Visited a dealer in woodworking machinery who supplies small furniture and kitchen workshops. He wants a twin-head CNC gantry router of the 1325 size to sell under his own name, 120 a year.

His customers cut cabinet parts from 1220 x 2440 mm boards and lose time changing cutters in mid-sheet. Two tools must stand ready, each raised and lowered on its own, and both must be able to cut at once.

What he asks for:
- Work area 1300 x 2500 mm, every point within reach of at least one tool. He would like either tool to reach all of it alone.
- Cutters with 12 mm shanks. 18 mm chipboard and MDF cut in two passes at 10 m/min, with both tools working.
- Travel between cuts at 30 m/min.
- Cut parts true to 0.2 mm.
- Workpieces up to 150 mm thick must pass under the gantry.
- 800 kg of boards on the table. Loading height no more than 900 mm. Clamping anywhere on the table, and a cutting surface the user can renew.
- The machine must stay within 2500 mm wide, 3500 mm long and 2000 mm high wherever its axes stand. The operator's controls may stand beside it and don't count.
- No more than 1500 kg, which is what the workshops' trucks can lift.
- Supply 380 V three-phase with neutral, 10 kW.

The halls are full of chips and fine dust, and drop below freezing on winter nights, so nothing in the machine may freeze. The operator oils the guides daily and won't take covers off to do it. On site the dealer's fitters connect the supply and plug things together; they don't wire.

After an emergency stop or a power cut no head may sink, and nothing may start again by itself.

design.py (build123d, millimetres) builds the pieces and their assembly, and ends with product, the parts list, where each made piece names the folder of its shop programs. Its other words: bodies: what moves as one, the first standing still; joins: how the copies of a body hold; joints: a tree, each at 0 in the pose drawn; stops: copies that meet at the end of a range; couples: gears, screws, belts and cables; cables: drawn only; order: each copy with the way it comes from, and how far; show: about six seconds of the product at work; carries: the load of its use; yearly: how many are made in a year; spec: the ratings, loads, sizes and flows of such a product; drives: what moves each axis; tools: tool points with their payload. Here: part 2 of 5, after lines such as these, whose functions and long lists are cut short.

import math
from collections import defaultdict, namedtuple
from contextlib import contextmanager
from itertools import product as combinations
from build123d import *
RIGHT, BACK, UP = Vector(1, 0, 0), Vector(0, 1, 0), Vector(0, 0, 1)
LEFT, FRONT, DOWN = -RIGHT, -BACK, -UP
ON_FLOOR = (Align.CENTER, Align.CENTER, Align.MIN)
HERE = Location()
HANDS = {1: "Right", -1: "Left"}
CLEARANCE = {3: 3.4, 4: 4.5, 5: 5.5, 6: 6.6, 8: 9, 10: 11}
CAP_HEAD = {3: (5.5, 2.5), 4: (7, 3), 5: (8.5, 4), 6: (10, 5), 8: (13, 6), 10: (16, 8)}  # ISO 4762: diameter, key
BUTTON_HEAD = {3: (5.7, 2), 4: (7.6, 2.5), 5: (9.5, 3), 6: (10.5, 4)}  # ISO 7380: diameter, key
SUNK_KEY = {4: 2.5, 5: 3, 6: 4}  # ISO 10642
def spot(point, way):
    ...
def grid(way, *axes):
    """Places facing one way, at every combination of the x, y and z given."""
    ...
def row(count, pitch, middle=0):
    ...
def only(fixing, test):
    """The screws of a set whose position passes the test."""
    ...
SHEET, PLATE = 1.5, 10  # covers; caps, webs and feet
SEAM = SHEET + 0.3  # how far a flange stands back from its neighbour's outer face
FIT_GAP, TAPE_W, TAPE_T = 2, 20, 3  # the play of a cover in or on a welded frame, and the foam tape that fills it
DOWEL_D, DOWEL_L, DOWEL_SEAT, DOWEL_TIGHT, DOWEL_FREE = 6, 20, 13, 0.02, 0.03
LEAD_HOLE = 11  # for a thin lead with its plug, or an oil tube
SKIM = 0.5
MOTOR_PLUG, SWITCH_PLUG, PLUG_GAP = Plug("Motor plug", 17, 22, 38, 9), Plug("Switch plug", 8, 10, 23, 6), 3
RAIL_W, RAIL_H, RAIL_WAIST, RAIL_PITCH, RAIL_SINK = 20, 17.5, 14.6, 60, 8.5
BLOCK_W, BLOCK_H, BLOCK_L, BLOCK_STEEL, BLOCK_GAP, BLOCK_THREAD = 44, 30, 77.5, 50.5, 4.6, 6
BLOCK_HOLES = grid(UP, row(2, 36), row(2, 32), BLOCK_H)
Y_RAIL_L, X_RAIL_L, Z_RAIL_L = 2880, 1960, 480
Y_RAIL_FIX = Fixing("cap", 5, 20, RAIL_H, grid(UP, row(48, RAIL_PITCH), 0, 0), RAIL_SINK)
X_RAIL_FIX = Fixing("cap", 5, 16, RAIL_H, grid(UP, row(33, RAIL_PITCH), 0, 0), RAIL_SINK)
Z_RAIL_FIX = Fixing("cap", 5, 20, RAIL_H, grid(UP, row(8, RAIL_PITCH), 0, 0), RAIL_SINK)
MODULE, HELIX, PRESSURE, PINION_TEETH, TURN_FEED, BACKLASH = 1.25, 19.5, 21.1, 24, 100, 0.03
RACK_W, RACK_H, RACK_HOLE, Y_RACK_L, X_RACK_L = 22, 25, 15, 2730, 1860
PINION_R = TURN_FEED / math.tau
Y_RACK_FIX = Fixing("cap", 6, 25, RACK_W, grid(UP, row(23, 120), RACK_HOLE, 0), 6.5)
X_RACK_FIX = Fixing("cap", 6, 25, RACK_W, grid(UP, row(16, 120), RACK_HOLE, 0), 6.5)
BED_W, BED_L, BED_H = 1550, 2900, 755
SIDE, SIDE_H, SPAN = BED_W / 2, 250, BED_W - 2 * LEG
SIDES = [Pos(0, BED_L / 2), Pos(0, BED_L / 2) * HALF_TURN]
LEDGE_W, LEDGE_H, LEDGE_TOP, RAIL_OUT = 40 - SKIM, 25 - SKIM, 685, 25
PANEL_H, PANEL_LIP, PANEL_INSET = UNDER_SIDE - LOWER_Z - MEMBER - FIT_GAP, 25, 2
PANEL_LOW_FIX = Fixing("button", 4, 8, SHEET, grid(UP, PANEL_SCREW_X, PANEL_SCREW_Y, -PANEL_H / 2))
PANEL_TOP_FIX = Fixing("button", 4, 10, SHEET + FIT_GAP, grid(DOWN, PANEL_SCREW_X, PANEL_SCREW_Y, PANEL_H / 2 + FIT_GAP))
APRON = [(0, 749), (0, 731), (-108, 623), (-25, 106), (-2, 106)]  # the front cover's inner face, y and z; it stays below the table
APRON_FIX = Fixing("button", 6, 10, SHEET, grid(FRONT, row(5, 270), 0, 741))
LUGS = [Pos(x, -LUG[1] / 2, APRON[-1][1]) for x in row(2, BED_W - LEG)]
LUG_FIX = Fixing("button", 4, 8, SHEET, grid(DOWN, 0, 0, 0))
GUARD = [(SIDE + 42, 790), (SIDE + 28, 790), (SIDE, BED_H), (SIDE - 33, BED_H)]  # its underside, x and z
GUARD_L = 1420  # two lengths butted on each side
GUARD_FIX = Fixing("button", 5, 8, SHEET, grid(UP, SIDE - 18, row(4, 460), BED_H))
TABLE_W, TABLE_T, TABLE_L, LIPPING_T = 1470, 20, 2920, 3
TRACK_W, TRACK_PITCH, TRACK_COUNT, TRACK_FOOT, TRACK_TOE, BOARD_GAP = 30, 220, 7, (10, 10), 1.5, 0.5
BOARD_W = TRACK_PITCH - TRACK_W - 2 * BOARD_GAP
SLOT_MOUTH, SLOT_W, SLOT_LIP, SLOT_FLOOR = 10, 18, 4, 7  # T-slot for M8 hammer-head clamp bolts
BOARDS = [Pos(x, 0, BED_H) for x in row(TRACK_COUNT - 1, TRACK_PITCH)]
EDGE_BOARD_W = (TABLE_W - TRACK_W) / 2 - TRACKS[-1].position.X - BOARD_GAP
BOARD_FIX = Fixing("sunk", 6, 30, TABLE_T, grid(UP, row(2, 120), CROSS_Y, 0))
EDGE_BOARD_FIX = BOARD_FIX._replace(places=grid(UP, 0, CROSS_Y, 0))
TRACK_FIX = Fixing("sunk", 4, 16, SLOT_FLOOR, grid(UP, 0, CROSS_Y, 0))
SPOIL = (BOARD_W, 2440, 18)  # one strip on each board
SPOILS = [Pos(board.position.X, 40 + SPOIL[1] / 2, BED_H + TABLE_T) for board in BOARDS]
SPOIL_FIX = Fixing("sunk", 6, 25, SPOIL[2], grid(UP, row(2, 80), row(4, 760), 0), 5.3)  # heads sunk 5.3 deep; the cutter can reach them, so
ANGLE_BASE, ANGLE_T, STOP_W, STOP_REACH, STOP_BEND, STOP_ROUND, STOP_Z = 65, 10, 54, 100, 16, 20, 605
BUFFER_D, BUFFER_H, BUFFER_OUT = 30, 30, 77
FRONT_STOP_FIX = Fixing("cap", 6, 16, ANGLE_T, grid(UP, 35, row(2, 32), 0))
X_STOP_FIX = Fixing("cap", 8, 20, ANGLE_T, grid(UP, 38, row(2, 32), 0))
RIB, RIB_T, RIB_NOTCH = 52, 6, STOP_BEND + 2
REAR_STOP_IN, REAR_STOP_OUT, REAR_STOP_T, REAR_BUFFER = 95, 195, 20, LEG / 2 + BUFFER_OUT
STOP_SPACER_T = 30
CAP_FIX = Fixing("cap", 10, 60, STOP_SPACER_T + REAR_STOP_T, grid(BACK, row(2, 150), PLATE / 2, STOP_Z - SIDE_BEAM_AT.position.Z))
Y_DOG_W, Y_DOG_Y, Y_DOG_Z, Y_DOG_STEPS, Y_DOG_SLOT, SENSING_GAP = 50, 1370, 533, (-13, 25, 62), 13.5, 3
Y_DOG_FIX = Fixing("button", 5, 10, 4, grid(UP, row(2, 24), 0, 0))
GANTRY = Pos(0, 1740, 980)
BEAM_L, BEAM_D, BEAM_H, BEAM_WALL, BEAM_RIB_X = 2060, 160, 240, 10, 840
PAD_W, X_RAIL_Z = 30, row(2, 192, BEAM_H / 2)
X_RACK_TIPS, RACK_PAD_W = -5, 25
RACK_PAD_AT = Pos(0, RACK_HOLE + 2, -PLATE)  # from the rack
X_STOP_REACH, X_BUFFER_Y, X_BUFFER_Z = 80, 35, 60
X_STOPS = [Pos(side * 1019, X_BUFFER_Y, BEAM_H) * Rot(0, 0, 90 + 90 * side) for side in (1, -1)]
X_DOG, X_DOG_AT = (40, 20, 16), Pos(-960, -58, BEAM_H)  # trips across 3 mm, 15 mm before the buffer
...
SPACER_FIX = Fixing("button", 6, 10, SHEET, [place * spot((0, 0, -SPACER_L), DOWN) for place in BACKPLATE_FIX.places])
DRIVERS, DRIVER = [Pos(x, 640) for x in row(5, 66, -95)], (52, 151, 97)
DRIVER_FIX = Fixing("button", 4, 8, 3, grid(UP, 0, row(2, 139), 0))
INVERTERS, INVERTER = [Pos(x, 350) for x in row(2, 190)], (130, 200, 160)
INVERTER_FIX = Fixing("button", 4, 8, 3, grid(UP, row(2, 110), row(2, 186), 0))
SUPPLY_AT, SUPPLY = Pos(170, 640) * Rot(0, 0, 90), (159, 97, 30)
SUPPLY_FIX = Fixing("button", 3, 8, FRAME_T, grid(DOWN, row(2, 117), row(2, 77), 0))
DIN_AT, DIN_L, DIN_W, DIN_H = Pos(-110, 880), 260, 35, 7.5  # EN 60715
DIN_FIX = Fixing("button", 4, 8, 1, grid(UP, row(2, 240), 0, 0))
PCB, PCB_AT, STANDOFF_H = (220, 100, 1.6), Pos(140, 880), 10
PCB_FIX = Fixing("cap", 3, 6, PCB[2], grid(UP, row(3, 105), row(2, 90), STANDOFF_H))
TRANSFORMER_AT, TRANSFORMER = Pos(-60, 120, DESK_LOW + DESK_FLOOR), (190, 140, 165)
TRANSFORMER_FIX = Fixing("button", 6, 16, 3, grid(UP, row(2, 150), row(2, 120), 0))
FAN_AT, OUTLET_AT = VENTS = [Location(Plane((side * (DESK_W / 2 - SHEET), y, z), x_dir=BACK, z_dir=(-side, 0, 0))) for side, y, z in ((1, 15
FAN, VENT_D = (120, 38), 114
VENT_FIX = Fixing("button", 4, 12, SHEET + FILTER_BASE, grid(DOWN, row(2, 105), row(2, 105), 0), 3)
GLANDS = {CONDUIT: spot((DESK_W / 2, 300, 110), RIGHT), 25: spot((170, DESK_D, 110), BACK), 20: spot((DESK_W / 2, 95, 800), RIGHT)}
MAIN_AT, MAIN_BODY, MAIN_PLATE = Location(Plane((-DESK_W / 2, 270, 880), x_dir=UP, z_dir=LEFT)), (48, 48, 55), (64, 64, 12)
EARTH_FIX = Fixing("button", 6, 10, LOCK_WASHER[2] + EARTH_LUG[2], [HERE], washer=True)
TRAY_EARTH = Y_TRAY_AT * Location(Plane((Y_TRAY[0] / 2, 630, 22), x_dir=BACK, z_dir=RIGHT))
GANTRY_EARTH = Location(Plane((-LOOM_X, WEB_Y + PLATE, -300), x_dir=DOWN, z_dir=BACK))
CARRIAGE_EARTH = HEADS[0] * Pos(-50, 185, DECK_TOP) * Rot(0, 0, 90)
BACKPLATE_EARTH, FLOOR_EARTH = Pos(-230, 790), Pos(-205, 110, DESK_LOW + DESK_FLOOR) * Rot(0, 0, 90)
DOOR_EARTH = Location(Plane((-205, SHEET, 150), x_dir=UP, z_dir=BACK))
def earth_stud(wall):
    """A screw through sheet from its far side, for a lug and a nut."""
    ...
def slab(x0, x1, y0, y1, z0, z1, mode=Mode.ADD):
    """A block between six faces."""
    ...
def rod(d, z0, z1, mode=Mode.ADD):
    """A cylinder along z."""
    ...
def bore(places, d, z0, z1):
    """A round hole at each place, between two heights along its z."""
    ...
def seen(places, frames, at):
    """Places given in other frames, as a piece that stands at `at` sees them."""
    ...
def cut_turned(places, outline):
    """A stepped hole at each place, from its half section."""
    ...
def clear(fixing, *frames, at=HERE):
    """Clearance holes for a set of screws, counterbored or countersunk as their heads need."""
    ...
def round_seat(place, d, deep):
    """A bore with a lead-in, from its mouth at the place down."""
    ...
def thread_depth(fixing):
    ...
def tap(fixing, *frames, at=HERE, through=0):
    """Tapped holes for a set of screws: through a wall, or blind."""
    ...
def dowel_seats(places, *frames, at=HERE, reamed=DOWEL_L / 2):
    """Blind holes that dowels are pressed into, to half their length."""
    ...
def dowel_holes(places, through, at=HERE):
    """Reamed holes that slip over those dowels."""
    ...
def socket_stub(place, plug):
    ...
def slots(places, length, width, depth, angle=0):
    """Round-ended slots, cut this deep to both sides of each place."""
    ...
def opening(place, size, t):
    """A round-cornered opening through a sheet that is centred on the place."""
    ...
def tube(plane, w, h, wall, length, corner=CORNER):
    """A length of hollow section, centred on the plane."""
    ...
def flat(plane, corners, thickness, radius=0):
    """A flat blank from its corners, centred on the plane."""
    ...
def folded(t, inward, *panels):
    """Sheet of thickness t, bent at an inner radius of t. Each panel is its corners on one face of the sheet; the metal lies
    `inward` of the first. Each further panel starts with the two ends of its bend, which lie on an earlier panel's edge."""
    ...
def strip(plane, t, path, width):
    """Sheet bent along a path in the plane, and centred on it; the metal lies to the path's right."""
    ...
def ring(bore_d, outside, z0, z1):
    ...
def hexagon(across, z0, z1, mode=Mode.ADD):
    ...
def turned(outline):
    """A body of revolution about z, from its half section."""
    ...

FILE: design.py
def make_panel():
    y, z, lip = SPAN / 2 - FIT_GAP, PANEL_H / 2, -PANEL_LIP
    with BuildPart() as panel:
        folded(SHEET, LEFT, [(0, -y, -z), (0, y, -z), (0, y, z), (0, -y, z)],
               *[[(0, SEAM - y, s * z), (0, y - SEAM, s * z), (lip, y - SEAM, s * z), (lip, SEAM - y, s * z)] for s in (1, -1)],
               *[[(0, s * y, SEAM - z), (0, s * y, z - SEAM), (lip, s * y, z - SEAM), (lip, s * y, SEAM - z)] for s in (1, -1)])
        clear(PANEL_LOW_FIX)
        clear(PANEL_TOP_FIX)
    return panel.part


def make_front_cover():
    with BuildPart() as cover:
        strip(Plane.YZ, SHEET, APRON, BED_W)
        clear(APRON_FIX)
        clear(LUG_FIX, *LUGS)
    return cover.part


def make_front_cheek():
    with BuildPart() as cheek:
        flat(Plane.YZ, [(-0.5, APRON[1][1] - 0.5), *APRON[2:-1], (-0.5, APRON[-1][1])], SHEET, 2)
    return cheek.part


def make_rail_guard():
    with BuildPart() as guard:
        strip(Plane.XZ, SHEET, [(x - SIDE, z - BED_H) for x, z in GUARD], GUARD_L)
        clear(GUARD_FIX, at=Pos(SIDE, 0, BED_H))
    return guard.part


def angle_section(reach):
    return [(0, 0), (ANGLE_BASE, 0), (ANGLE_BASE, ANGLE_T), (ANGLE_T, ANGLE_T), (ANGLE_T, reach), (0, reach)]


def make_front_stop():
    with BuildPart() as bracket:
        flat(Plane.XZ, angle_section(STOP_REACH), STOP_W)
        for corner, radius in ((0, STOP_BEND + ANGLE_T), (ANGLE_T, STOP_BEND)):
            fillet(bracket.edges().filter_by(Axis.Y).sort_by_distance((corner, 0, corner))[0], radius)
        fillet(bracket.edges().filter_by(Axis.X).group_by(Axis.Z)[-1], STOP_ROUND)
        clear(FRONT_STOP_FIX)
        bore([spot((0, 0, BUFFER_OUT), RIGHT)], CLEARANCE[8], 0, ANGLE_T)
    return bracket.part


def make_stop_rib():
    with BuildPart() as rib:
        flat(Plane.XZ, [(RIB_NOTCH, 0), (RIB, 0), (RIB, RIB_T), (RIB_T, RIB), (0, RIB), (0, RIB_NOTCH)], RIB_T)
    return rib.part


STOP_SPACER_AT = Pos(0, (PLATE + STOP_SPACER_T) / 2, CAP_FIX.places[0].position.Z)  # from the side cap
REAR_STOP_AT = STOP_SPACER_AT * Pos(0, (STOP_SPACER_T + REAR_STOP_T) / 2)


def make_stop_spacer():
    with BuildPart() as spacer:
        Box(2 * REAR_STOP_IN, STOP_SPACER_T, STOP_W)
        clear(CAP_FIX, at=STOP_SPACER_AT)
    return spacer.part


def make_rear_stop():
    with BuildPart() as plate:
        flat(Plane.XZ, [(-REAR_STOP_IN, -STOP_W / 2), (REAR_STOP_OUT, -STOP_W / 2), (REAR_STOP_OUT, STOP_W / 2), (-REAR_STOP_IN, STOP_W / 2)], REAR_STOP_T)
        clear(CAP_FIX, at=REAR_STOP_AT)
        bore([spot((REAR_BUFFER, 0, 0), BACK)], 8, -REAR_STOP_T / 2, REAR_STOP_T / 2)  # M8, for the buffer
    return plate.part


def make_y_dog():
    (low, step, high), t, out = Y_DOG_STEPS, Y_DOG_FIX.grip, COLUMN_X - SENSOR[2] - SENSING_GAP - SIDE
    with BuildPart() as dog:
        strip(Plane.YZ, t, [(low, t), (step, t), (step, out), (high, out)], Y_DOG_W)
        slots(Y_DOG_FIX.places, Y_DOG_SLOT, CLEARANCE[Y_DOG_FIX.d], t)
    return dog.part


def board_edge(x):
    """The corners of a board's long edge, bevelled underneath to lie on a track's foot."""
    run = TRACK_FOOT[0] - BOARD_GAP
    return [(x - math.copysign(run, x), 0), (x, run * TRACK_FOOT[1] / TRACK_FOOT[0]), (x, TABLE_T)]


BOARD_SECTION = board_edge(BOARD_W / 2) + board_edge(-BOARD_W / 2)[::-1]
EDGE_BOARD_SECTION = [(EDGE_BOARD_W / 2, 0), (EDGE_BOARD_W / 2, TABLE_T), *board_edge(-EDGE_BOARD_W / 2)[::-1]]
TOE_X = TRACK_W / 2 + TRACK_FOOT[0] * (1 - TRACK_TOE / TRACK_FOOT[1])
TRACK_SECTION = [(side * x, z) for side in (1, -1) for x, z in [
    (TOE_X, 0), (TOE_X, TRACK_TOE), (TRACK_W / 2, TRACK_FOOT[1]), (TRACK_W / 2, TABLE_T),
    (SLOT_MOUTH / 2, TABLE_T), (SLOT_MOUTH / 2, TABLE_T - SLOT_LIP), (SLOT_W / 2, TABLE_T - SLOT_LIP), (SLOT_W / 2, SLOT_FLOOR)][::side]]


def table_strip(section, fixing):
    with BuildPart() as length:
        flat(Plane.XZ, section, TABLE_L)
        clear(fixing)
    return length.part


def make_table_board():
    with BuildPart() as board:
        add(table_strip(BOARD_SECTION, BOARD_FIX))
        tap(SPOIL_FIX, SPOILS[0], at=SIDES[0] * BOARDS[0])
    return board.part


def make_edge_board():
    return table_strip(EDGE_BOARD_SECTION, EDGE_BOARD_FIX)


def make_t_track():
    return table_strip(TRACK_SECTION, TRACK_FIX)


def make_table_lipping():
    with BuildPart() as lipping:
        Box(TABLE_W, LIPPING_T, TABLE_T, align=ON_FLOOR)
    return lipping.part


def make_spoilboard():
    with BuildPart() as board:
        Box(*SPOIL, align=ON_FLOOR)
        clear(SPOIL_FIX)
    return board.part


def make_y_tray():
    w, length, h = Y_TRAY
    with BuildPart() as tray:
        strip(Plane.XZ, TRAY_T, [(w / 2, h), (w / 2, 0), (-w / 2, 0), (-w / 2, h)], length)
        clear(ARM_FIX, *ARMS, at=Y_TRAY_AT)
        clear(chain_fixings(Y_CHAIN)[0], Y_CHAIN_AT, at=Y_TRAY_AT)
        clear(SOCKET_FIX, SOCKET_AT, at=Y_TRAY_AT)
        clear(earth_stud(TRAY_T), TRAY_EARTH, at=Y_TRAY_AT)
    return tray.part


# ---------------------------------------------------------------- gantry
def make_beam():
    with BuildPart() as beam:
        tube(Plane.YZ.shift_origin((0, 0, BEAM_H / 2)), BEAM_D, BEAM_H, BEAM_WALL, BEAM_L - 2 * PLATE, BEAM_WALL - 2)
        for side in HANDS:
            slab(side * (BEAM_L / 2 - BEAM_SEAT), side * BEAM_L / 2, -BEAM_D / 2, BEAM_D / 2, 0, SKIM, Mode.SUBTRACT)
        tap(SADDLE_FIX, *SADDLES.values(), through=BEAM_WALL)
        bore(seen(SADDLE_DOWELS, SADDLES.values(), HERE), DOWEL_D - DOWEL_TIGHT, 0, -BEAM_WALL)
        tap(X_STOP_FIX, *X_STOPS, through=BEAM_WALL)
        tap(X_DOG_FIX, X_DOG_AT, through=BEAM_WALL)
        tap(X_TRAY_FIX, X_TRAY_AT, through=BEAM_WALL)
    return beam.part


def make_beam_rib():
    with BuildPart() as rib:
        with BuildSketch(Plane.YZ):
            RectangleRounded(BEAM_D - 2 * BEAM_WALL - 0.2, BEAM_H - 2 * BEAM_WALL - 0.2, 10)
            Circle(30, mode=Mode.SUBTRACT)
        extrude(amount=PLATE / 2, both=True)
    return rib.part


def make_beam_cap():
    with BuildPart() as cap:
        with BuildSketch(Plane.YZ.shift_origin((0, 0, BEAM_H / 2))):
            with Locations((0, SKIM)):  # its lower edge stays clear of the saddle
                RectangleRounded(BEAM_D, BEAM_H - 2 * SKIM, BEAM_WALL - 2)
            Circle(10, mode=Mode.SUBTRACT)  # vent
        extrude(amount=-PLATE)
        tap(FRAME_FIX, through=PLATE)
    return cap.part


def make_rail_pad():
    with BuildPart() as pad:
        slab(-X_RAIL_L / 2, X_RAIL_L / 2, -PAD_W / 2, PAD_W / 2, -PLATE, 0)
        tap(X_RAIL_FIX, through=PLATE)
    return pad.part


def make_rack_pad():
    with BuildPart() as pad:
        Box(X_RACK_L, RACK_PAD_W, PLATE, align=ON_FLOOR)
        tap(X_RACK_FIX, at=RACK_PAD_AT, through=PLATE)
    return pad.part


def column_plate(side):
    drive = Y_DRIVES[side]
    with BuildPart() as plate:
        flat(Plane.YZ, NOSE + TAIL[::-1], COLUMN_T, 3)
        slots([drive], BOSS_D + 2 + ADJUST, BOSS_D + 2, COLUMN_T)
        tap(CASE_FIX, drive, through=COLUMN_T)
        tap(NOSE_FIX)
        tap(SENSOR_FIX, Y_SENSORS[side])
        tap(TEE_FIX, TEES[side])
        bore([TEES[side]], LEAD_HOLE, 0, -COLUMN_T)
    return plate.part


def make_right_column_plate():
    return column_plate(1)


def make_left_column_plate():
    return column_plate(-1)


def make_column_saddle():
    with BuildPart() as saddle:
        with BuildSketch():
            RectangleRounded(*SADDLE[:2], 3)
        extrude(amount=-SADDLE[2])
        clear(SADDLE_FIX)
        dowel_holes(SADDLE_DOWELS, SADDLE[2])
    return saddle.part


def make_mesh_lug():
    with BuildPart() as lug:
        Box(*MESH_LUG, align=ON_FLOOR)
        clear(Y_PULL_FIX, at=MESH_LUG_AT)
    return lug.part


def make_column_shoe():
    inner = COLUMN_X - SIDE - RAIL_OUT
    with BuildPart() as shoe:
        slab(inner - SHOE[0], inner, -SHOE[1] / 2, SHOE[1] / 2, 0, SHOE[2])
        clear(SHOE_FIX)
    return shoe.part


WEB_X = BEAM_L / 2 - WEB_W / 2


def front_web(side):
    with BuildPart() as web:
        slab(-WEB_W / 2, WEB_W / 2, -PLATE / 2, PLATE / 2, COLUMN_LOW, COLUMN_TOP)
        tap(WEB_FIX, Rot(0, 0, 90 - 90 * side) * Pos(WEB_W / 2, 0))
        if side < 0:
            tap(Y_BRACKET_FIX, Y_BRACKET_AT, at=Pos(-WEB_X, WEB_Y + PLATE / 2), through=PLATE)
            tap(EARTH_FIX, GANTRY_EARTH, at=Pos(-WEB_X, WEB_Y + PLATE / 2), through=PLATE)
    return web.part


def make_right_front_web():
    return front_web(1)


def make_left_front_web():
    return front_web(-1)


def make_rear_web():
    with BuildPart() as web:
        strip(Plane.YZ, WEB_T, TAIL, WEB_W)
        opening(LOOM_WINDOW_AT, LOOM_WINDOW, WEB_T)
        for side, clamp in LOOM_CLAMPS.items():
            clear(LOOM_CLAMP_FIX, clamp, at=Pos(side * WEB_X, 0))
    return web.part


def nose_cover(side):
    with BuildPart() as cover:
        strip(Plane.YZ, SHEET, NOSE, COLUMN_W)
        clear(NOSE_FIX, Pos(side * (COLUMN_T - COLUMN_W) / 2, 0))
    return cover.part


def make_right_nose_cover():
    return nose_cover(1)


def make_left_nose_cover():
    return nose_cover(-1)


def make_nose_cheek():
    with BuildPart() as cheek:
        with BuildSketch(Plane.YZ) as blank:
            Polygon(*NOSE, (WEB_Y - 0.5, COLUMN_LOW), (WEB_Y - 0.5, COLUMN_TOP), align=None)
            fillet(blank.vertices().sort_by(Axis.X)[:3], 2)
        extrude(amount=SHEET / 2, both=True)
    return cheek.part


def cover_frame(side):
    y, low, high, (out, wide) = END_D / 2 - 2, SHEET + FIT_GAP - END_H / 2, END_H / 2 - SHEET, FRAME_TAB
    end = END_COVERS[side].inverse() * Pos(side * BEAM_L / 2, 0) * Rot(0, 0, 90 - 90 * side)
    with BuildPart() as frame:
        folded(FRAME_T, RIGHT, [(-FRAME_T, -y, low), (-FRAME_T, y, low), (-FRAME_T, y, high), (-FRAME_T, -y, high)],
               *[[(-FRAME_T, -wide / 2, z), (-FRAME_T, wide / 2, z), (out, wide / 2, z), (out, -wide / 2, z)] for z in (high, low)])
        with BuildSketch(Plane.YZ):
            with Locations((side * (PINION_Y - END_Y), -180)):
                RectangleRounded(*FRAME_WINDOW, 15)
        extrude(amount=-FRAME_T, mode=Mode.SUBTRACT)
        tap(END_TOP_FIX, through=FRAME_T)
        tap(END_LOW_FIX, through=FRAME_T)
        clear(FRAME_FIX, end)
        clear(WEB_FIX, end * Pos(0, side * (WEB_Y + PLATE / 2)))
    return frame.part


def make_right_cover_frame():
    return cover_frame(1)


def make_left_cover_frame():
    return cover_frame(-1)


END_RIM = [(0, END_H / 2), (END_TOP[0], END_H / 2), (END_W, END_H / 2 - END_TOP[1]), (END_W, END_LOW[1] - END_H / 2), (END_LOW[0], -END_H / 2), (0, -END_H / 2)]
END_SLANT = math.atan(END_TAPER / END_W)
END_FLANKS = {side: Pos(0, side * END_D / 2) * Rot(0, 0, -side * math.degrees(END_SLANT)) * Pos(0, -side * SHEET / 2) for side in (1, -1)}


def make_end_cover():
    beside = lambda point, side: (point[0], side * (END_D / 2 - END_TAPER * point[0] / END_W - END_INSET), point[1])
    with BuildPart() as cover:
        folded(SHEET, DOWN, *[[beside(p, -1), beside(p, 1), beside(q, 1), beside(q, -1)] for p, q in zip(END_RIM, END_RIM[1:])])
        clear(END_TOP_FIX)
        clear(END_LOW_FIX)
    return cover.part


def make_end_cover_flank():
    stretch = 1 / math.cos(END_SLANT)
    with BuildPart() as flank:
        flat(Plane.XZ, [(x * stretch, z) for x, z in END_RIM], SHEET, 2)
        slots([Location(Plane((END_W / 2 * stretch, 0, z), x_dir=UP, z_dir=BACK)) for z in row(END_VENTS, END_VENT_PITCH, -10)], *END_VENT, SHEET, 45)
    return flank.part


def make_x_stop():
    with BuildPart() as angle:
        flat(Plane.XZ, angle_section(X_STOP_REACH), STOP_W)
        clear(X_STOP_FIX)
        bore([spot((0, 0, X_BUFFER_Z), RIGHT)], CLEARANCE[8], 0, ANGLE_T)
    return angle.part


def make_x_dog():
    with BuildPart() as dog:
        Box(*X_DOG, align=ON_FLOOR)
        clear(X_DOG_FIX)
    return dog.part


def make_x_tray():
    length, w, h = X_TRAY
    with BuildPart() as tray:
        strip(Plane.YZ, TRAY_T, [(w, X_TRAY_LIP), (w, 0), (0, 0), (0, h)], length)
        clear(X_TRAY_FIX)
        clear(TRAY_CLAMP_FIX, *TRAY_CLAMPS)
        clear(chain_fixings(X_CHAIN)[0], X_CHAIN_AT, at=GANTRY * X_TRAY_AT)
    return tray.part


def make_y_chain_bracket():
    with BuildPart() as bracket:
        strip(Plane.YZ, FRAME_T, [(Y_BRACKET_LEGS[0], 0), (0, 0), (0, Y_BRACKET_LEGS[1])], BRACKET_W)
        clear(Y_BRACKET_FIX)
        clear(chain_fixings(Y_CHAIN)[1], Y_CHAIN_AT, at=GANTRY * Y_BRACKET_AT)
    return bracket.part


# ---------------------------------------------------------------- belt reducer
def make_reducer_case():
    with BuildPart() as case:
        with BuildSketch():
            with Locations(((CASE_FRONT - CASE_BACK) / 2, 0)):
                Rectangle(CASE_FRONT + CASE_BACK, CASE_W)
        extrude(amount=CASE_H)
        rod(BOSS_D, -BOSS_H, 0)
        with BuildSketch(Plane.XY.offset(CASE_FLOOR)):
            lean = math.acos((LARGE_ROOM - SMALL_ROOM) / CENTRES)
            large, small = [(x + r * math.cos(lean), r * math.sin(lean)) for x, r in ((0, LARGE_ROOM), (CENTRES, SMALL_ROOM))]
            with BuildLine():
                ThreePointArc(large, (-LARGE_ROOM, 0), (large[0], -large[1]))
                Line((large[0], -large[1]), (small[0], -small[1]))
                ThreePointArc((small[0], -small[1]), (CENTRES + SMALL_ROOM, 0), small)
                Line(small, large)
            make_face()
        extrude(amount=CASE_H, mode=Mode.SUBTRACT)
        round_seat(Pos(0, 0, CASE_FLOOR), BEARING_D - SEAT_FIT, CASE_FLOOR + BOSS_H - LIP_T)
        rod(LIP_D, -BOSS_H, 0, Mode.SUBTRACT)
        bore(CASE_FIX.places, CLEARANCE[10], 0, CASE_H)  # wide, to set the mesh
        tap(LID_FIX)
        tap(MOUNT_FIX)
        tap(Y_PULL_FIX)
        tap(X_PULL_FIX)
        dowel_seats(LID_DOWELS)
    return case.part


def make_reducer_lid():
    top = CASE_H + LID_T
    with BuildPart() as lid:
        with BuildSketch(Plane.XY.offset(CASE_H)) as outline:
            Circle(LID_R)
            with Locations((LID_FRONT, 0)):
                Rectangle(LID_R, 2 * LID_R, align=(Align.MIN, Align.CENTER), mode=Mode.SUBTRACT)
        extrude(amount=LID_T)
        round_seat(spot((0, 0, CASE_H), DOWN), BEARING_D - SEAT_FIT, BEARING_W)
        rod(LIP_D, CASE_H, top, Mode.SUBTRACT)
        clear(LID_FIX)
        dowel_holes(LID_DOWELS, LID_T)
    return lid.part


def make_motor_plate():
    with BuildPart() as plate:
        slab(MOUNT_BACK, MOUNT_FRONT, -MOUNT_W / 2, MOUNT_W / 2, CASE_H, CASE_H + MOUNT_T)
        round_seat(Pos(MOTOR_AT.position), MOTOR_PILOT + 0.1, MOUNT_T)
        tap(MOTOR_FIX, MOTOR_AT, through=MOUNT_T)
        slots(MOUNT_FIX.places, CLEARANCE[6] + ADJUST, CLEARANCE[6], MOUNT_T)
    return plate.part


SHAFT_STEPS = [(PINION_BORE - 0.02, PINION_END + SHAFT_SHORT, PINION_SEAT), (BEARING_BORE + SEAT_FIT, PINION_SEAT, LIP_T - BOSS_H + BEARING_W),
               (COLLAR_D, LIP_T - BOSS_H + BEARING_W, COLLAR_TOP), (BEARING_BORE + SEAT_FIT, COLLAR_TOP, CASE_H + BEARING_W)]
SHAFT_CHAMFER = 0.5


def make_output_shaft():
    with BuildPart() as shaft:
        for d, z0, z1 in SHAFT_STEPS:
            rod(d, z0, z1)
        rims = shaft.edges().filter_by(GeomType.CIRCLE).group_by(Axis.Z)
        chamfer([rims[0][0], rims[1].sort_by(SortBy.RADIUS)[-1], rims[-1][0]], SHAFT_CHAMFER)
        for d, z in SHAFT_KEYS:
            slots([Location(Plane((d / 2, 0, z), x_dir=UP, z_dir=RIGHT))], KEY_L, KEY_W, KEY_DEEP)
        tap(PINION_FIX._replace(grip=PINION_FIX.grip + SHAFT_SHORT), Pos(0, 0, SHAFT_SHORT))
    return shaft.part

# ---------------------------------------------------------------- carriage and heads
def make_back_plate():
    with BuildPart() as plate:
        slab(-HEAD_W / 2, HEAD_W / 2, 0, HEAD_T, 0, HEAD_H)
        clear(X_BLOCK_FIX)
        clear(DECK_FIX)
        tap(Z_RAIL_FIX, *Z_RAILS)
        tap(SUPPORT_FIX, SCREW_AT)
        tap(Z_STOP_FIX, Z_STOP_AT, through=HEAD_T)
        tap(TOP_FIX)
        tap(HOUSING_FIX)
        tap(LEAD_BOX_FIX, LEAD_BOX_AT)
        clear(X_PULL_FIX, X_DRIVE, at=HEADS[1])
        bore([Z_SENSOR], BARREL_D, 0, BARREL_L)  # M12 x 1
        bore(RAIL_PINS, DOWEL_D - DOWEL_TIGHT, 0, -HEAD_T)
        dowel_holes(DECK_DOWELS, HEAD_T)
        dowel_holes(seen(Z_STOP_DOWELS, [Z_STOP_AT], HERE), HEAD_T)
        dowel_seats(TOP_DOWELS, reamed=DOWEL_SEAT)
    return plate.part


DECK_AT = Pos(0, HEAD_T + DECK_D / 2, DECK_Z)


def make_deck():
    with BuildPart() as deck:
        Box(DECK_W, DECK_D, HEAD_T, align=ON_FLOOR)
        slots([DECK_AT.inverse() * X_DRIVE], BOSS_D + 2 + ADJUST, BOSS_D + 2, HEAD_T)
        bore([DECK_AT.inverse() * HEADS[0] * Pos(0, BEAM_Y + LOOM_Y, DECK_Z)], LOOM_HOLE, 0, HEAD_T)
        bore([DECK_AT.inverse() * Pos(*SENSOR_LEAD, DECK_Z)], LEAD_HOLE, 0, HEAD_T)
        tap(CASE_FIX, X_DRIVE, at=DECK_AT, through=HEAD_T)
        for fixing, frames in ((DECK_FIX, HEADS), (HOUSING_REAR_FIX, HEADS), (PUMP_FIX, [PUMP_AT]), (MANIFOLD_FIX, [MANIFOLD_AT]), (JUNCTION_FIX, [JUNCTION_AT]),
                               (SENSOR_FIX, [X_SENSOR]), (EARTH_FIX, [CARRIAGE_EARTH]), (STRIKER_FIX, STRIKERS)):
            tap(fixing, *frames, at=DECK_AT)
        dowel_seats(DECK_DOWELS, *HEADS, at=DECK_AT, reamed=DOWEL_SEAT)
        clear(chain_fixings(X_CHAIN)[1], X_CHAIN_AT, at=CARRIAGE * DECK_AT)
    return deck.part


def make_striker():
    with BuildPart() as striker:
        Box(*STRIKER, align=(Align.CENTER, Align.MIN, Align.MIN))
        clear(STRIKER_FIX)
    return striker.part


def make_top_plate():
    at = Pos(0, 0, HEAD_H)
    with BuildPart() as plate:
        slab(-HEAD_W / 2, HEAD_W / 2, TOP_FRONT, HEAD_T, 0, TOP_T)
        round_seat(Pos(0, SCREW_Y, TOP_T), MOTOR_PILOT + 0.1, TOP_T)
        tap(MOTOR_FIX, Z_MOTOR_AT, at=at, through=TOP_T)
        clear(TOP_FIX, at=at)
        dowel_holes(TOP_DOWELS, TOP_T, at)
        tap(POST_FIX, at=at)
    return plate.part


def make_riser():
    with BuildPart() as riser:
        Box(*RISER)
        clear(only(Z_BLOCK_FIX, lambda p: p.X > 0)._replace(grip=RISER[1], sink=0), at=RISERS[1])
        bore([RISERS[1].inverse() * OIL_HOLES[1]], OIL_HOLE, 0, RISER[1])
    return riser.part


SLIDE_AT = Pos(0, SLIDE_BACK, SLIDE_LOW)


def make_slide_plate():
    with BuildPart() as plate:
        slab(-HEAD_W / 2, HEAD_W / 2, -HEAD_T, 0, 0, SLIDE_TOP - SLIDE_LOW)
        clear(Z_BLOCK_FIX, at=SLIDE_AT)
        clear(SEAT_FIX, NUT_AT, at=SLIDE_AT)
        tap(ADAPTER_FIX, SPINDLE_AT, at=SLIDE_AT, through=HEAD_T)
        tap(STEP_FIX, at=SLIDE_AT)
        tap(HOOD_FIX, at=SLIDE_AT)
        tap(BRANCH_FIX, BRANCH_AT, at=SLIDE_AT)
        bore(seen(OIL_HOLES, [HERE], SLIDE_AT), OIL_HOLE, RISER[1], RISER[1] + HEAD_T)
        dowel_seats(ADAPTER_DOWELS, SPINDLE_AT, at=SLIDE_AT)
    return plate.part


def make_nut_seat():
    with BuildPart() as seat:
        slab(-SEAT_W / 2, SEAT_W / 2, -NUT_FLAT / 2, NUT_FLAT / 2, -SEAT_H, 0)
        round_seat(HERE, NUT_D + 0.1, SEAT_H)
        tap(NUT_FIX)
        tap(SEAT_FIX)
    return seat.part


def make_z_stop():
    with BuildPart() as stop:
        with Locations((0, -SCREW_Y)):
            Box(*Z_STOP, align=(Align.CENTER, Align.MAX, Align.MAX))
        clear(Z_STOP_FIX)
        dowel_seats(Z_STOP_DOWELS)
    return stop.part


ADAPTER_AT = Pos(0, (SPINDLE[1] + ADAPTER[1]) / 2, ADAPTER[2] / 2 - 5)  # from the spindle


def make_spindle_plate():
    with BuildPart() as plate:
        Box(*ADAPTER)
        clear(SPINDLE_FIX, at=ADAPTER_AT)
        clear(ADAPTER_FIX, at=ADAPTER_AT)
        dowel_holes(ADAPTER_DOWELS, ADAPTER[1], ADAPTER_AT)
    return plate.part


def make_head_cover():
    face, side, rear = HOOD_FACE / 2, HEAD_W / 2, SLIDE_BACK
    bevel = lambda s: [(s * face, HOOD_FRONT, HOOD_LOW_FRONT), (s * face, HOOD_FRONT, HOOD_TOP), (s * side, HOOD_SIDE, HOOD_TOP), (s * side, HOOD_SIDE, HOOD_LOW)]
    flank = lambda s: [(s * side, HOOD_SIDE, HOOD_LOW), (s * side, HOOD_SIDE, HOOD_TOP), (s * side, rear, HOOD_TOP_REAR), (s * side, rear, HOOD_LOW)]
    with BuildPart() as cover:
        folded(SHEET, FRONT, [(-face, HOOD_FRONT, HOOD_LOW_FRONT), (face, HOOD_FRONT, HOOD_LOW_FRONT), (face, HOOD_FRONT, HOOD_TOP), (-face, HOOD_FRONT, HOOD_TOP)],
               bevel(1), flank(1), bevel(-1), flank(-1))
        for s in (1, -1):
            middle, out = (s * (face + side) / 2, (HOOD_FRONT + HOOD_SIDE) / 2), (s * (HOOD_SIDE - HOOD_FRONT), face - side, 0)
            slots([Location(Plane((*middle, z), x_dir=UP, z_dir=out)) for z in row(HOOD_VENTS, HOOD_VENT_PITCH, HOOD_VENT_Z)], *HOOD_VENT, 2 * SHEET, s * 52)
        clear(HOOD_FIX)
    return cover.part


def make_housing_wrap():
    with BuildPart() as wrap:
        strip(Plane.YZ, SHEET, [(DECK_REAR, DECK_Z), (DECK_REAR, HOUSING_TOP), (HOUSING_FRONT, HOUSING_TOP), (HOUSING_FRONT, HEAD_H + TOP_T + 1)], HEAD_W)
        lower = HEAD_H + TOP_T
        slots([Location(Plane((0, HOUSING_FRONT, lower), x_dir=UP, z_dir=FRONT))], 2 * (Z_MOTOR_L - LEAD_BACK + 15), MOTOR_PLUG.d + 4, 2 * SHEET)  # motor plug
        slots([Location(Plane((FEED_X, HOUSING_FRONT, lower), x_dir=UP, z_dir=FRONT))], 76, 18, 2 * SHEET)  # spindle cores and oil tube
        clear(HOUSING_REAR_FIX)
    return wrap.part


def housing_side(crossing):
    with BuildPart() as side:
        flat(Plane.YZ, [(0, DECK_TOP), (DECK_REAR + SHEET, DECK_TOP), (DECK_REAR + SHEET, HOUSING_TOP + SHEET), (0, HOUSING_TOP + SHEET)], SHEET, 2)
        clear(only(HOUSING_FIX, lambda p: p.X > 0), at=Pos((HEAD_W + SHEET) / 2, 0))
        if crossing:
            opening(CROSSING_AT, CROSSING, SHEET)
    return side.part


def make_housing_side():
    return housing_side(False)


def make_housing_inner_side():
    return housing_side(True)


POST_AT = Pos(Z_CHAIN_AT.position.X, TOP_FRONT - FRAME_T / 2, HEAD_H)


def make_chain_post():
    w, h = Z_CHAIN.width / 2, Z_CHAIN_AT.position.Z - Z_CHAIN.upper + TAB_L - HEAD_H
    with BuildPart() as post:
        flat(Plane.XZ, [(-w, 0), (w, 0), (w, h), (-w, h)], FRAME_T, 3)
        opening(POST_AT.inverse() * FEED_AT, FEED_SLOT, FRAME_T)
        clear(POST_FIX, at=POST_AT)
        clear(chain_fixings(Z_CHAIN)[1], Z_CHAIN_AT, at=POST_AT)
    return post.part


STEP_AT = Pos(Z_CHAIN_AT.position.X, SLIDE_FRONT, STEP_Z)


def make_chain_step():
    reach = Z_CHAIN_AT.position.Y - Z_CHAIN.radius + Z_CHAIN.height / 2 + FRAME_T - SLIDE_FRONT
    with BuildPart() as step:
        strip(Plane.YZ, FRAME_T, [(reach, Z_CHAIN_AT.position.Z - Z_CHAIN.lower - STEP_Z), (reach, 0), (0, 0), (0, -STEP_LEG)], Z_CHAIN.width)
        clear(STEP_FIX, at=STEP_AT)
        tap(chain_fixings(Z_CHAIN)[0], Z_CHAIN_AT, at=STEP_AT, through=FRAME_T)
    return step.part


# ---------------------------------------------------------------- console
def make_console_shell():
    x, low = DESK_W / 2, DESK_LOW + DESK_FLOOR
    with BuildPart() as shell:
        folded(SHEET, FRONT, [(-x, DESK_D, low), (x, DESK_D, low), (x, DESK_D, DESK_H), (-x, DESK_D, DESK_H)],
               *[[(s * x, DESK_D, low), (s * x, DESK_D, DESK_H), *[(s * x, y, z) for y, z in DESK[2::-1]], (s * x, DESK_GAP, low)] for s in (1, -1)])
        clear(SPACER_FIX, BACKPLATE)
        clear(PEG_FIX, PENDANT_AT)
        clear(VENT_FIX, *VENTS)
        bore(VENTS, VENT_D, 0, -SHEET)
        for d, place in GLANDS.items():
            bore([place], d + 0.4, 0, -SHEET)
        bore([MAIN_AT], CONTROL_HOLE, 0, -SHEET)
    return shell.part


def make_console_top():
    with BuildPart() as top:
        strip(Plane.YZ, SHEET, [(DESK_GAP, DESK[0][1] - 25), *DESK], DESK_W - 2 * SHEET)
        bore(LAMPS + SWITCHES, CONTROL_HOLE, 0, -SHEET)
        slots([USB_AT], USB_NOSE[0] + 0.6, USB_NOSE[1] + 0.6, 2 * SHEET)
        clear(USB_FIX, USB_AT)
    return top.part


def make_console_floor():
    x, at = DESK_W / 2, Pos(0, 0, DESK_LOW + DESK_FLOOR / 2)
    with BuildPart() as floor:
        flat(Plane.XY, [(-x, DESK_GAP), (x, DESK_GAP), (x, FLOOR_D), (-x, FLOOR_D)], DESK_FLOOR, 2)
        bore(seen(FEET, [HERE], at), CLEARANCE[10], 0, DESK_FLOOR)
        bore(seen(TRANSFORMER_FIX.places, [TRANSFORMER_AT], at), CLEARANCE[6], 0, -DESK_FLOOR)
        clear(earth_stud(DESK_FLOOR), FLOOR_EARTH, at=at)
    return floor.part


def make_console_door():
    x, z = DESK_W / 2 + DOOR_PLAY + SHEET, DESK[0][1] + DOOR_PLAY + SHEET
    with BuildPart() as door:
        folded(SHEET, BACK, [(-x, 0, DESK_LOW), (x, 0, DESK_LOW), (x, 0, z), (-x, 0, z)], [(SEAM - x, 0, z), (x - SEAM, 0, z), (x - SEAM, DOOR_LIP, z), (SEAM - x, DOOR_LIP, z)],
               *[[(s * x, 0, DESK_LOW), (s * x, 0, z - SEAM), (s * x, DOOR_LIP, z - SEAM), (s * x, DOOR_LIP, DESK_LOW)] for s in (1, -1)])
        bore([LATCH_AT], CONTROL_HOLE, 0, -SHEET)
        clear(earth_stud(SHEET), DOOR_EARTH)
    return door.part


def make_latch_keeper():
    with BuildPart() as keeper:
        Box(*KEEPER)
    return keeper.part


def make_console_backplate():
    with BuildPart() as plate:
        slab(-BACKPLATE_W / 2, BACKPLATE_W / 2, *BACKPLATE_Z, -FRAME_T, 0)
        fillet(plate.edges().filter_by(Axis.Z), 5)
        clear(BACKPLATE_FIX)
        for fixing, frames in ((DRIVER_FIX, DRIVERS), (INVERTER_FIX, INVERTERS), (DIN_FIX, [DIN_AT]), (PCB_FIX, [PCB_AT * Pos(0, 0, -STANDOFF_H)])):
            tap(fixing, *frames, through=FRAME_T)
        clear(SUPPLY_FIX, SUPPLY_AT)
        clear(earth_stud(FRAME_T), BACKPLATE_EARTH)
    return plate.part


def make_interface_board():
    with BuildPart() as board:
        Box(*PCB, align=ON_FLOOR)
        bore(PCB_FIX.places, 3.2, -STANDOFF_H, 0)
    return board.part


# ---------------------------------------------------------------- bought: fasteners
def shank(d, length, top=0):
    lead = min(0.12 * d, 0.6)
    return [(0, -length), (d / 2 - lead, -length), (d / 2, lead - length), (d / 2, top)]


def make_cap_screw(d, length):
    head, key = CAP_HEAD[d]
    with BuildPart() as screw:
        turned([*shank(d, length), (head / 2, 0), (head / 2, 0.9 * d), (0.45 * head, d), (0, d)])
        hexagon(key, 0.45 * d, d, Mode.SUBTRACT)
    return screw.part


def make_button_screw(d, length):
    (head, key), h = BUTTON_HEAD[d], 0.55 * d
    with BuildPart() as screw:
        with BuildSketch(Plane.XZ):
            with BuildLine():
                Polyline((0.65 * key, h), (0, h), *shank(d, length), (head / 2, 0), (head / 2, 0.15 * h))
                RadiusArc((head / 2, 0.15 * h), (0.65 * key, h), -0.55 * head)
            make_face()
        revolve(axis=Axis.Z)
        hexagon(key, 0.35 * h, h, Mode.SUBTRACT)
    return screw.part


def make_sunk_screw(d, length):
    with BuildPart() as screw:
        turned([*shank(d, length, -0.62 * d), (1.12 * d, 0), (0, 0)])
        hexagon(SUNK_KEY[d], -0.44 * d, 0, Mode.SUBTRACT)
    return screw.part


def make_set_screw(d, length):
    with BuildPart() as screw:
        turned([*shank(d, length), (0, 0)])
        hexagon(d / 2, -0.48 * d, 0, Mode.SUBTRACT)
    return screw.part


def make_nut(d, across, h):
    with BuildPart() as nut:
        turned([(d / 2, 0), (across / 2, 0), (0.6 * across, 0.14 * h), (0.6 * across, 0.86 * h), (across / 2, h), (d / 2, h)])
        hexagon(across, 0, h, Mode.INTERSECT)
    return nut.part


def make_washer(bore_d, outside, thickness):
    return ring(bore_d, outside, 0, thickness)


def make_dowel():
    with BuildPart() as dowel:
        rod(DOWEL_D, 0, DOWEL_L)
        chamfer(dowel.edges().filter_by(GeomType.CIRCLE), 0.6)
    return dowel.part


def make_key():
    with BuildPart() as key:
        with BuildSketch():
            SlotOverall(KEY_L, KEY_W)
        extrude(amount=KEY_W)
    return key.part


def make_standoff():
    with BuildPart() as standoff:
        hexagon(5.5, 0, STANDOFF_H)
        rod(3, -6, 0)
        rod(3, 3, STANDOFF_H, Mode.SUBTRACT)
    return standoff.part


def make_backplate_spacer():
    with BuildPart() as spacer:
        hexagon(10, -SPACER_L, 0)
        Hole(BACKPLATE_FIX.d / 2)
    return spacer.part


def make_buffer_stud():
    with BuildPart() as plate:
        turned([*shank(8, 20), (BUFFER_D / 2, 0), (BUFFER_D / 2, 2), (0, 2)])
    return plate.part


def make_buffer():
    with BuildPart() as body:
        rod(BUFFER_D, 2, BUFFER_H)
        fillet(body.edges().group_by(Axis.Z)[-1], BUFFER_D / 8)
    return body.part


def make_tape(length, screws):
    with BuildPart() as tape:
        Box(TAPE_W, length, TAPE_T, align=ON_FLOOR)
        bore(grid(UP, 0, screws, 0), CLEARANCE[4], 0, TAPE_T)
    return tape.part


# ---------------------------------------------------------------- bought: guides and drives
def rail_section(play=0):
    w, n, h = RAIL_W / 2 + play, RAIL_WAIST / 2 + play, RAIL_H
    half = [(w, -play), (w, 0.45 * h), (n, 0.58 * h), (n, 0.68 * h), (w, 0.8 * h), (w, 0.95 * h + play), (w - 0.05 * h, h + play)]
    return half + [(-y, z) for y, z in half[::-1]]


def rail(length, fixing):
    with BuildPart() as bar:
        flat(Plane.YZ, rail_section(), length)
        clear(fixing)
    return bar.part


def make_y_rail():
    return rail(Y_RAIL_L, Y_RAIL_FIX)


def make_x_rail():
    return rail(X_RAIL_L, X_RAIL_FIX)


def make_z_rail():
    return rail(Z_RAIL_L, Z_RAIL_FIX)


def make_guide_block():
    with BuildPart() as block:
        slab(-BLOCK_STEEL / 2, BLOCK_STEEL / 2, -BLOCK_W / 2, BLOCK_W / 2, BLOCK_GAP, BLOCK_H)
        chamfer(block.edges().filter_by(Axis.X).group_by(Axis.Z)[-1], 0.6)
        slab(-BLOCK_L / 2, BLOCK_L / 2, 0.7 - BLOCK_W / 2, BLOCK_W / 2 - 0.7, BLOCK_GAP, BLOCK_H - 1.3)  # end caps and wipers
        with BuildSketch(Plane.YZ):
            Polygon(*rail_section(0.05), align=None)
        extrude(amount=BLOCK_L, both=True, mode=Mode.SUBTRACT)
        bore(BLOCK_HOLES, 5, 0, -BLOCK_THREAD)
    return block.part


def rack(length, fixing):
    pitch, slant, lean = TURN_FEED / PINION_TEETH, math.tan(math.radians(HELIX)), math.tan(math.radians(PRESSURE))
    count, root = math.ceil(length / 2 / pitch) + 3, 2.25 * MODULE
    tip_gap, root_gap = pitch / 4 + MODULE * lean, pitch / 4 - 1.25 * MODULE * lean
    teeth = [(k * pitch + x - slant * RACK_W / 2, y) for k in range(-count, count + 1) for x, y in ((-tip_gap, 0), (-root_gap, root), (root_gap, root), (tip_gap, 0))]
    with BuildPart() as bar:
        add(Solid.extrude(Face(Wire.make_polygon([*teeth, (teeth[-1][0], RACK_H), (teeth[0][0], RACK_H)])), (slant * RACK_W, 0, RACK_W)))
        with GridLocations(length + 4 * RACK_H, 0, 2, 1):
            Box(4 * RACK_H, 4 * RACK_H, 4 * RACK_H, mode=Mode.SUBTRACT)  # square ends
        clear(fixing)
    return bar.part


def make_y_rack():
    return rack(Y_RACK_L, Y_RACK_FIX)


def make_x_rack():
    return rack(X_RACK_L, X_RACK_FIX)


def keyed_bore(d, z0, z1):
    rod(d, z0, z1, Mode.SUBTRACT)
    slab(0, d / 2 + KEYWAY, -KEY_W / 2, KEY_W / 2, z0, z1, Mode.SUBTRACT)


def make_pinion():
    base, twist = PINION_R * math.cos(math.radians(PRESSURE)), -math.degrees(RACK_W * math.tan(math.radians(HELIX)) / PINION_R)
    involute = lambda r: math.tan(math.acos(min(base / r, 1))) - math.acos(min(base / r, 1))
    half = lambda r: math.degrees(math.pi / 2 / PINION_TEETH - BACKLASH / 2 / PINION_R + involute(PINION_R) - involute(r))
    radii = [PINION_R + k * MODULE for k in (-1.25, -0.6, 0, 1)]  # root, foot of the flank, pitch circle and tip
    flanks = [[Vector(r, 0).rotate(Axis.Z, k * 360 / PINION_TEETH - twist / 2 + s * half(r)) for r in radii[::-s]] for k in range(PINION_TEETH) for s in (-1, 1)]
    teeth = list(zip(flanks[::2], flanks[1::2], flanks[2::2] + flanks[:1]))
    outline = Wire([edge for up, down, following in teeth for edge in (
        Edge.make_line(*up[:2]), Edge.make_three_point_arc(*up[1:]), Edge.make_line(up[-1], down[0]),
        Edge.make_three_point_arc(*down[:3]), Edge.make_line(*down[2:]), Edge.make_line(down[-1], following[0]))])
    with BuildPart() as pinion:
        add(Solid.extrude_linear_with_rotation(Face(outline), (0, 0, 0), (0, 0, RACK_W), twist))
        rod(COLLAR_D, RACK_W, PINION_SEAT - PINION_END)
        keyed_bore(PINION_BORE, 0, PINION_SEAT - PINION_END)
    return pinion.part


def pitch_radius(teeth):
    return teeth * BELT_PITCH / math.tau


def toothed_rim(teeth, z0, z1):
    r = pitch_radius(teeth) - BELT_LAND
    with BuildSketch(Plane.XY.offset(z0)) as rim:
        Circle(r)
        with PolarLocations(r - 0.6, teeth):
            Circle(1.55, mode=Mode.SUBTRACT)
    extrude(rim.sketch, z1 - z0)


def make_large_pulley():
    half = BELT_W / 2 + 1
    with BuildPart() as pulley:
        toothed_rim(LARGE_TEETH, BELT_Z - half, BELT_Z + half)
        rod(124, BELT_Z - half, BELT_Z - 3, Mode.SUBTRACT)
        rod(124, BELT_Z + 3, BELT_Z + half, Mode.SUBTRACT)
        rod(40, COLLAR_TOP, CASE_H - 2)
        keyed_bore(BEARING_BORE - 0.02, COLLAR_TOP, CASE_H)  # pressed on, so that reversals don't work the key
    return pulley.part


PULLEY_HUB, GRUB_Z, GRUB_L = 27, BELT_Z + 15, 6


def make_small_pulley():
    half = BELT_W / 2 + 0.5
    with BuildPart() as pulley:
        toothed_rim(SMALL_TEETH, BELT_Z - half, BELT_Z + half)
        rod(34, BELT_Z - half - 1, BELT_Z - half)
        rod(34, BELT_Z + half, BELT_Z + half + 1)
        rod(PULLEY_HUB, BELT_Z + half, GRUB_Z + 4)
        keyed_bore(MOTOR_SHAFT + 0.02, 0, CASE_H + MOUNT_T)
        bore([spot((0, 0, GRUB_Z), BACK)], 5, 0, PULLEY_HUB)
    return pulley.part


def make_belt():
    large, small = pitch_radius(LARGE_TEETH), pitch_radius(SMALL_TEETH)
    lean = math.acos((large - small) / CENTRES)
    touch = lambda x, r, s: Vector(x + r * math.cos(lean), s * r * math.sin(lean))
    with BuildPart() as belt:
        with BuildSketch(Plane.XY.offset(BELT_Z)):
            for out, mode in ((BELT_BACK, Mode.ADD), (-BELT_LAND, Mode.SUBTRACT)):
                a, b = large + out, small + out
                with BuildLine():
                    ThreePointArc(touch(0, a, 1), (-a, 0), touch(0, a, -1))
                    Line(touch(0, a, -1), touch(CENTRES, b, -1))
                    ThreePointArc(touch(CENTRES, b, -1), (CENTRES + b, 0), touch(CENTRES, b, 1))
                    Line(touch(CENTRES, b, 1), touch(0, a, 1))
                make_face(mode=mode)
            for s in (1, -1):
                start, end = touch(0, large - BELT_LAND - 0.4, s), touch(CENTRES, small - BELT_LAND - 0.4, s)
                with Locations(*[start + (end - start).normalized() * BELT_PITCH * k for k in range(4, 14)]):
                    Circle(1.5)
        extrude(amount=BELT_W / 2, both=True)
    return belt.part


def make_bearing_inner():
    return ring(BEARING_BORE, BEARING_RING, 0, BEARING_W)


def outer_ring(ring_d, outside, width):
    with BuildPart() as race:
        seal = outside / 2 - (outside - ring_d) / 5
        turned([(ring_d / 2 + 0.05, 0.3), (seal, 0.3), (seal, 0), (outside / 2, 0), (outside / 2, width), (seal, width), (seal, width - 0.3), (ring_d / 2 + 0.05, width - 0.3)])
    return race.part


def make_bearing_outer():
    return outer_ring(BEARING_RING, BEARING_D, BEARING_W)


def motor_section(z0, z1):
    """A length of the motor behind its flange, with room for the screws' heads."""
    with BuildSketch(Plane.XY.offset(z0)) as section:
        Rectangle(MOTOR_S, MOTOR_S)
        with GridLocations(MOTOR_S, MOTOR_S, 2, 2):
            RectangleRounded(30, 30, 6, mode=Mode.SUBTRACT)
    extrude(section.sketch, z1 - z0)


def motor_caps(length, socket):
    with BuildPart() as caps:
        slab(-MOTOR_S / 2, MOTOR_S / 2, -MOTOR_S / 2, MOTOR_S / 2, -MOTOR_FLANGE, 0)
        chamfer(caps.edges().filter_by(Axis.Z), 6)
        rod(MOTOR_PILOT, 0, 2)
        rod(MOTOR_SHAFT + 0.1, 1 - MOTOR_FLANGE, 2, Mode.SUBTRACT)
        clear(MOTOR_FIX)
        motor_section(-length, MOTOR_REAR - length)
        socket_stub(socket, MOTOR_PLUG)
    return caps.part


def motor_stator(length):
    with BuildPart() as stator:
        motor_section(MOTOR_REAR - length, -MOTOR_FLANGE)
    return stator.part


def make_axis_motor_caps():
    return motor_caps(AXIS_MOTOR_L, MOTOR_SOCKETS["Axis"])


def make_axis_motor_stator():
    return motor_stator(AXIS_MOTOR_L)


def make_z_motor_caps():
    return motor_caps(Z_MOTOR_L, MOTOR_SOCKETS["Z"])


def make_z_motor_stator():
    return motor_stator(Z_MOTOR_L)


def make_z_motor_brake():
    with BuildPart() as brake:
        motor_section(-Z_MOTOR_L - BRAKE_L, -Z_MOTOR_L)
        chamfer(brake.faces().sort_by(Axis.Z)[0].edges(), 1.5)
    return brake.part


MOTOR_KEY = Location(Plane((0, MOTOR_SHAFT / 2, 24), x_dir=UP, z_dir=BACK))


def make_motor_shaft():
    with BuildPart() as shaft:
        rod(MOTOR_SHAFT, 1.05 - MOTOR_FLANGE, MOTOR_SHAFT_L)
        chamfer(shaft.edges().group_by(Axis.Z)[-1], 0.8)
        slots([MOTOR_KEY], KEY_L, KEY_W, KEY_DEEP)
    return shaft.part


def make_ball_screw():
    with BuildPart() as screw:
        rod(SCREW_D, -SCREW_L, 0)  # the ball track, at its major diameter
        rod(JOURNAL, 0, JOURNAL_L)
        rod(DRIVE_END, JOURNAL_L, JOURNAL_L + DRIVE_END_L)
        chamfer(screw.edges().group_by(Axis.Z)[-1] + screw.edges().group_by(Axis.Z)[0], 0.5)
    return screw.part


def make_ball_nut():
    with BuildPart() as nut:
        rod(NUT_FLANGE, 0, NUT_FLANGE_T)
        slab(-NUT_FLANGE, NUT_FLANGE, -NUT_FLAT / 2, NUT_FLAT / 2, 0, NUT_FLANGE_T, Mode.INTERSECT)
        rod(NUT_D, -NUT_L, 0)
        chamfer(nut.edges().group_by(Axis.Z)[0], 0.8)
        rod(SCREW_D + 0.1, -NUT_L, NUT_FLANGE_T, Mode.SUBTRACT)
        clear(NUT_FIX)
    return nut.part


THRUST_RING = 21


def make_screw_support():
    w, h, length = SUPPORT
    with BuildPart() as support:
        slab(-w / 2, w / 2, -SCREW_Y - h, -SCREW_Y, SUPPORT_LOW, SUPPORT_LOW + length)
        rod(THRUST_D, 0, THRUST_W, Mode.SUBTRACT)
        rod(THRUST_RING + 1, SUPPORT_LOW, length, Mode.SUBTRACT)
        clear(SUPPORT_FIX)
    return support.part


def make_support_bearing_inner():
    return ring(JOURNAL, THRUST_RING, 0, THRUST_W)


def make_support_bearing_outer():
    return outer_ring(THRUST_RING, THRUST_D, THRUST_W)


def make_support_sleeve():
    return ring(JOURNAL + 0.05, THRUST_RING, 0, SLEEVE_L)


def make_lock_nut():
    with BuildPart() as nut:
        hexagon(22, 0, LOCK_NUT_H)
        Hole(JOURNAL / 2)
    return nut.part


def coupling_jaws(z0, z1, start, count, span):
    """Sectors of the coupling's ring, each `span` degrees wide."""
    sector = Solid.revolve(Face(Wire.make_polygon([(9, 0, z0), (COUPLING_D / 2, 0, z0), (COUPLING_D / 2, 0, z1), (9, 0, z1)])), span, Axis.Z)
    add([sector.rotate(Axis.Z, start + k * 360 / count) for k in range(count)])

def coupling_hub(bore_d):
    with BuildPart() as hub:
        rod(COUPLING_D, 0, COUPLING_HUB)
        coupling_jaws(COUPLING_HUB, COUPLING_HUB + COUPLING_JAW - 1, -15, 3, 30)
        rod(bore_d, 0, COUPLING_HUB, Mode.SUBTRACT)
        slab(0, COUPLING_D, -SLIT / 2, SLIT / 2, 0, COUPLING_HUB - 4, Mode.SUBTRACT)  # the clamping slit
        clear(HUB_FIX._replace(grip=COUPLING_D, sink=COUPLING_D - HUB_FIX.grip))
        tap(HUB_FIX, through=COUPLING_D)
    return hub.part


def make_coupling_screw_hub():
    return coupling_hub(DRIVE_END)


def make_coupling_motor_hub():
    return coupling_hub(MOTOR_SHAFT)


def make_coupling_spider():
    with BuildPart() as spider:
        coupling_jaws(0, COUPLING_JAW, 15, 6, 30)
        rod(18, 0, COUPLING_JAW)
        rod(MOTOR_SHAFT + 1, 0, COUPLING_JAW, Mode.SUBTRACT)
    return spider.part


def make_spindle_body():
    w, d, h = SPINDLE
    with BuildPart() as body:
        Box(*SPINDLE, align=ON_FLOOR)
        chamfer(body.edges().filter_by(Axis.Z), 6)
        rod(NOSE_CAP[0], -NOSE_CAP[1], 0)
        rod(NOSE_D, -NOSE_L, 0)
        chamfer(body.edges().group_by(Axis.Z)[0], 3)
        slab(w / 2, FEED_X + 14, -22, 18, PLUG_Z - 36, PLUG_Z - 8)  # its socket
        with Locations((FEED_X, Z_CHAIN_AT.position.Y - Z_CHAIN.radius - SPINDLE_AT.position.Y)):
            rod(18, PLUG_Z - 8, PLUG_Z)
        rod(ARBOR_D + 0.1, -NOSE_L, h - 10, Mode.SUBTRACT)
        bore(SPINDLE_FIX.places, SPINDLE_FIX.d, 0, -thread_depth(SPINDLE_FIX))
    return body.part


def make_spindle_cowl():
    with BuildPart() as cowl:
        Box(*SPINDLE[:2], COWL_H, align=ON_FLOOR)
        chamfer(cowl.edges().filter_by(Axis.Z), 6)
        chamfer(cowl.faces().sort_by(Axis.Z)[-1].edges(), 4)
        rod(70, 0, COWL_H - 3, Mode.SUBTRACT)
        slots([Pos(0, y, COWL_H) for y in row(5, 9)], 50, 5, 4)
    return cowl.part


TAPER = [(6.5, COLLET_Z + 36), (10.5, COLLET_Z + 7), (8.5, COLLET_Z + 3)]  # ER20: small end, rim and nose
ARBOR_FLATS = 21
ARBOR_END, COLLET_GRIP = COLLET_Z + 12, 0.03  # the nut draws the slit jaws onto the shank


def make_spindle_shaft():
    with BuildPart() as shaft:
        rod(ARBOR_D, ARBOR_END, SPINDLE[2] - 10.05)
        cut_turned([HERE], [(0, TAPER[0][1] + 10), (TAPER[0][0], TAPER[0][1] + 10), *TAPER[:2], (0, TAPER[1][1])])
        for side in (1, -1):
            slab(side * ARBOR_FLATS / 2, side * ARBOR_D, -ARBOR_D, ARBOR_D, -NOSE_L - 14, -NOSE_L - 3, Mode.SUBTRACT)  # for a spanner
    return shaft.part


def make_collet():
    with BuildPart() as collet:
        turned([(CUTTER_D / 2 - COLLET_GRIP, TAPER[0][1]), *TAPER, (TAPER[2][0], COLLET_Z), (CUTTER_D / 2 - COLLET_GRIP, COLLET_Z)])
        slab(-COLLET_D, COLLET_D, -0.25, 0.25, COLLET_Z, TAPER[0][1] - 5, Mode.SUBTRACT)
        slab(-0.25, 0.25, -COLLET_D, COLLET_D, COLLET_Z, TAPER[0][1] - 5, Mode.SUBTRACT)
    return collet.part


def make_collet_nut():
    (d, h), (r, z) = COLLET_NUT, TAPER[1]
    with BuildPart() as nut:
        turned([(TAPER[2][0] + 0.05, COLLET_Z), (d / 2 - 3, COLLET_Z), (d / 2, COLLET_Z + 3), (d / 2, COLLET_Z + h), (ARBOR_D / 2, COLLET_Z + h), (ARBOR_D / 2, z), (r, z), (TAPER[2][0] + 0.05, TAPER[2][1] + 0.1)])
        hexagon(30, COLLET_Z, COLLET_Z + h, Mode.INTERSECT)
    return nut.part
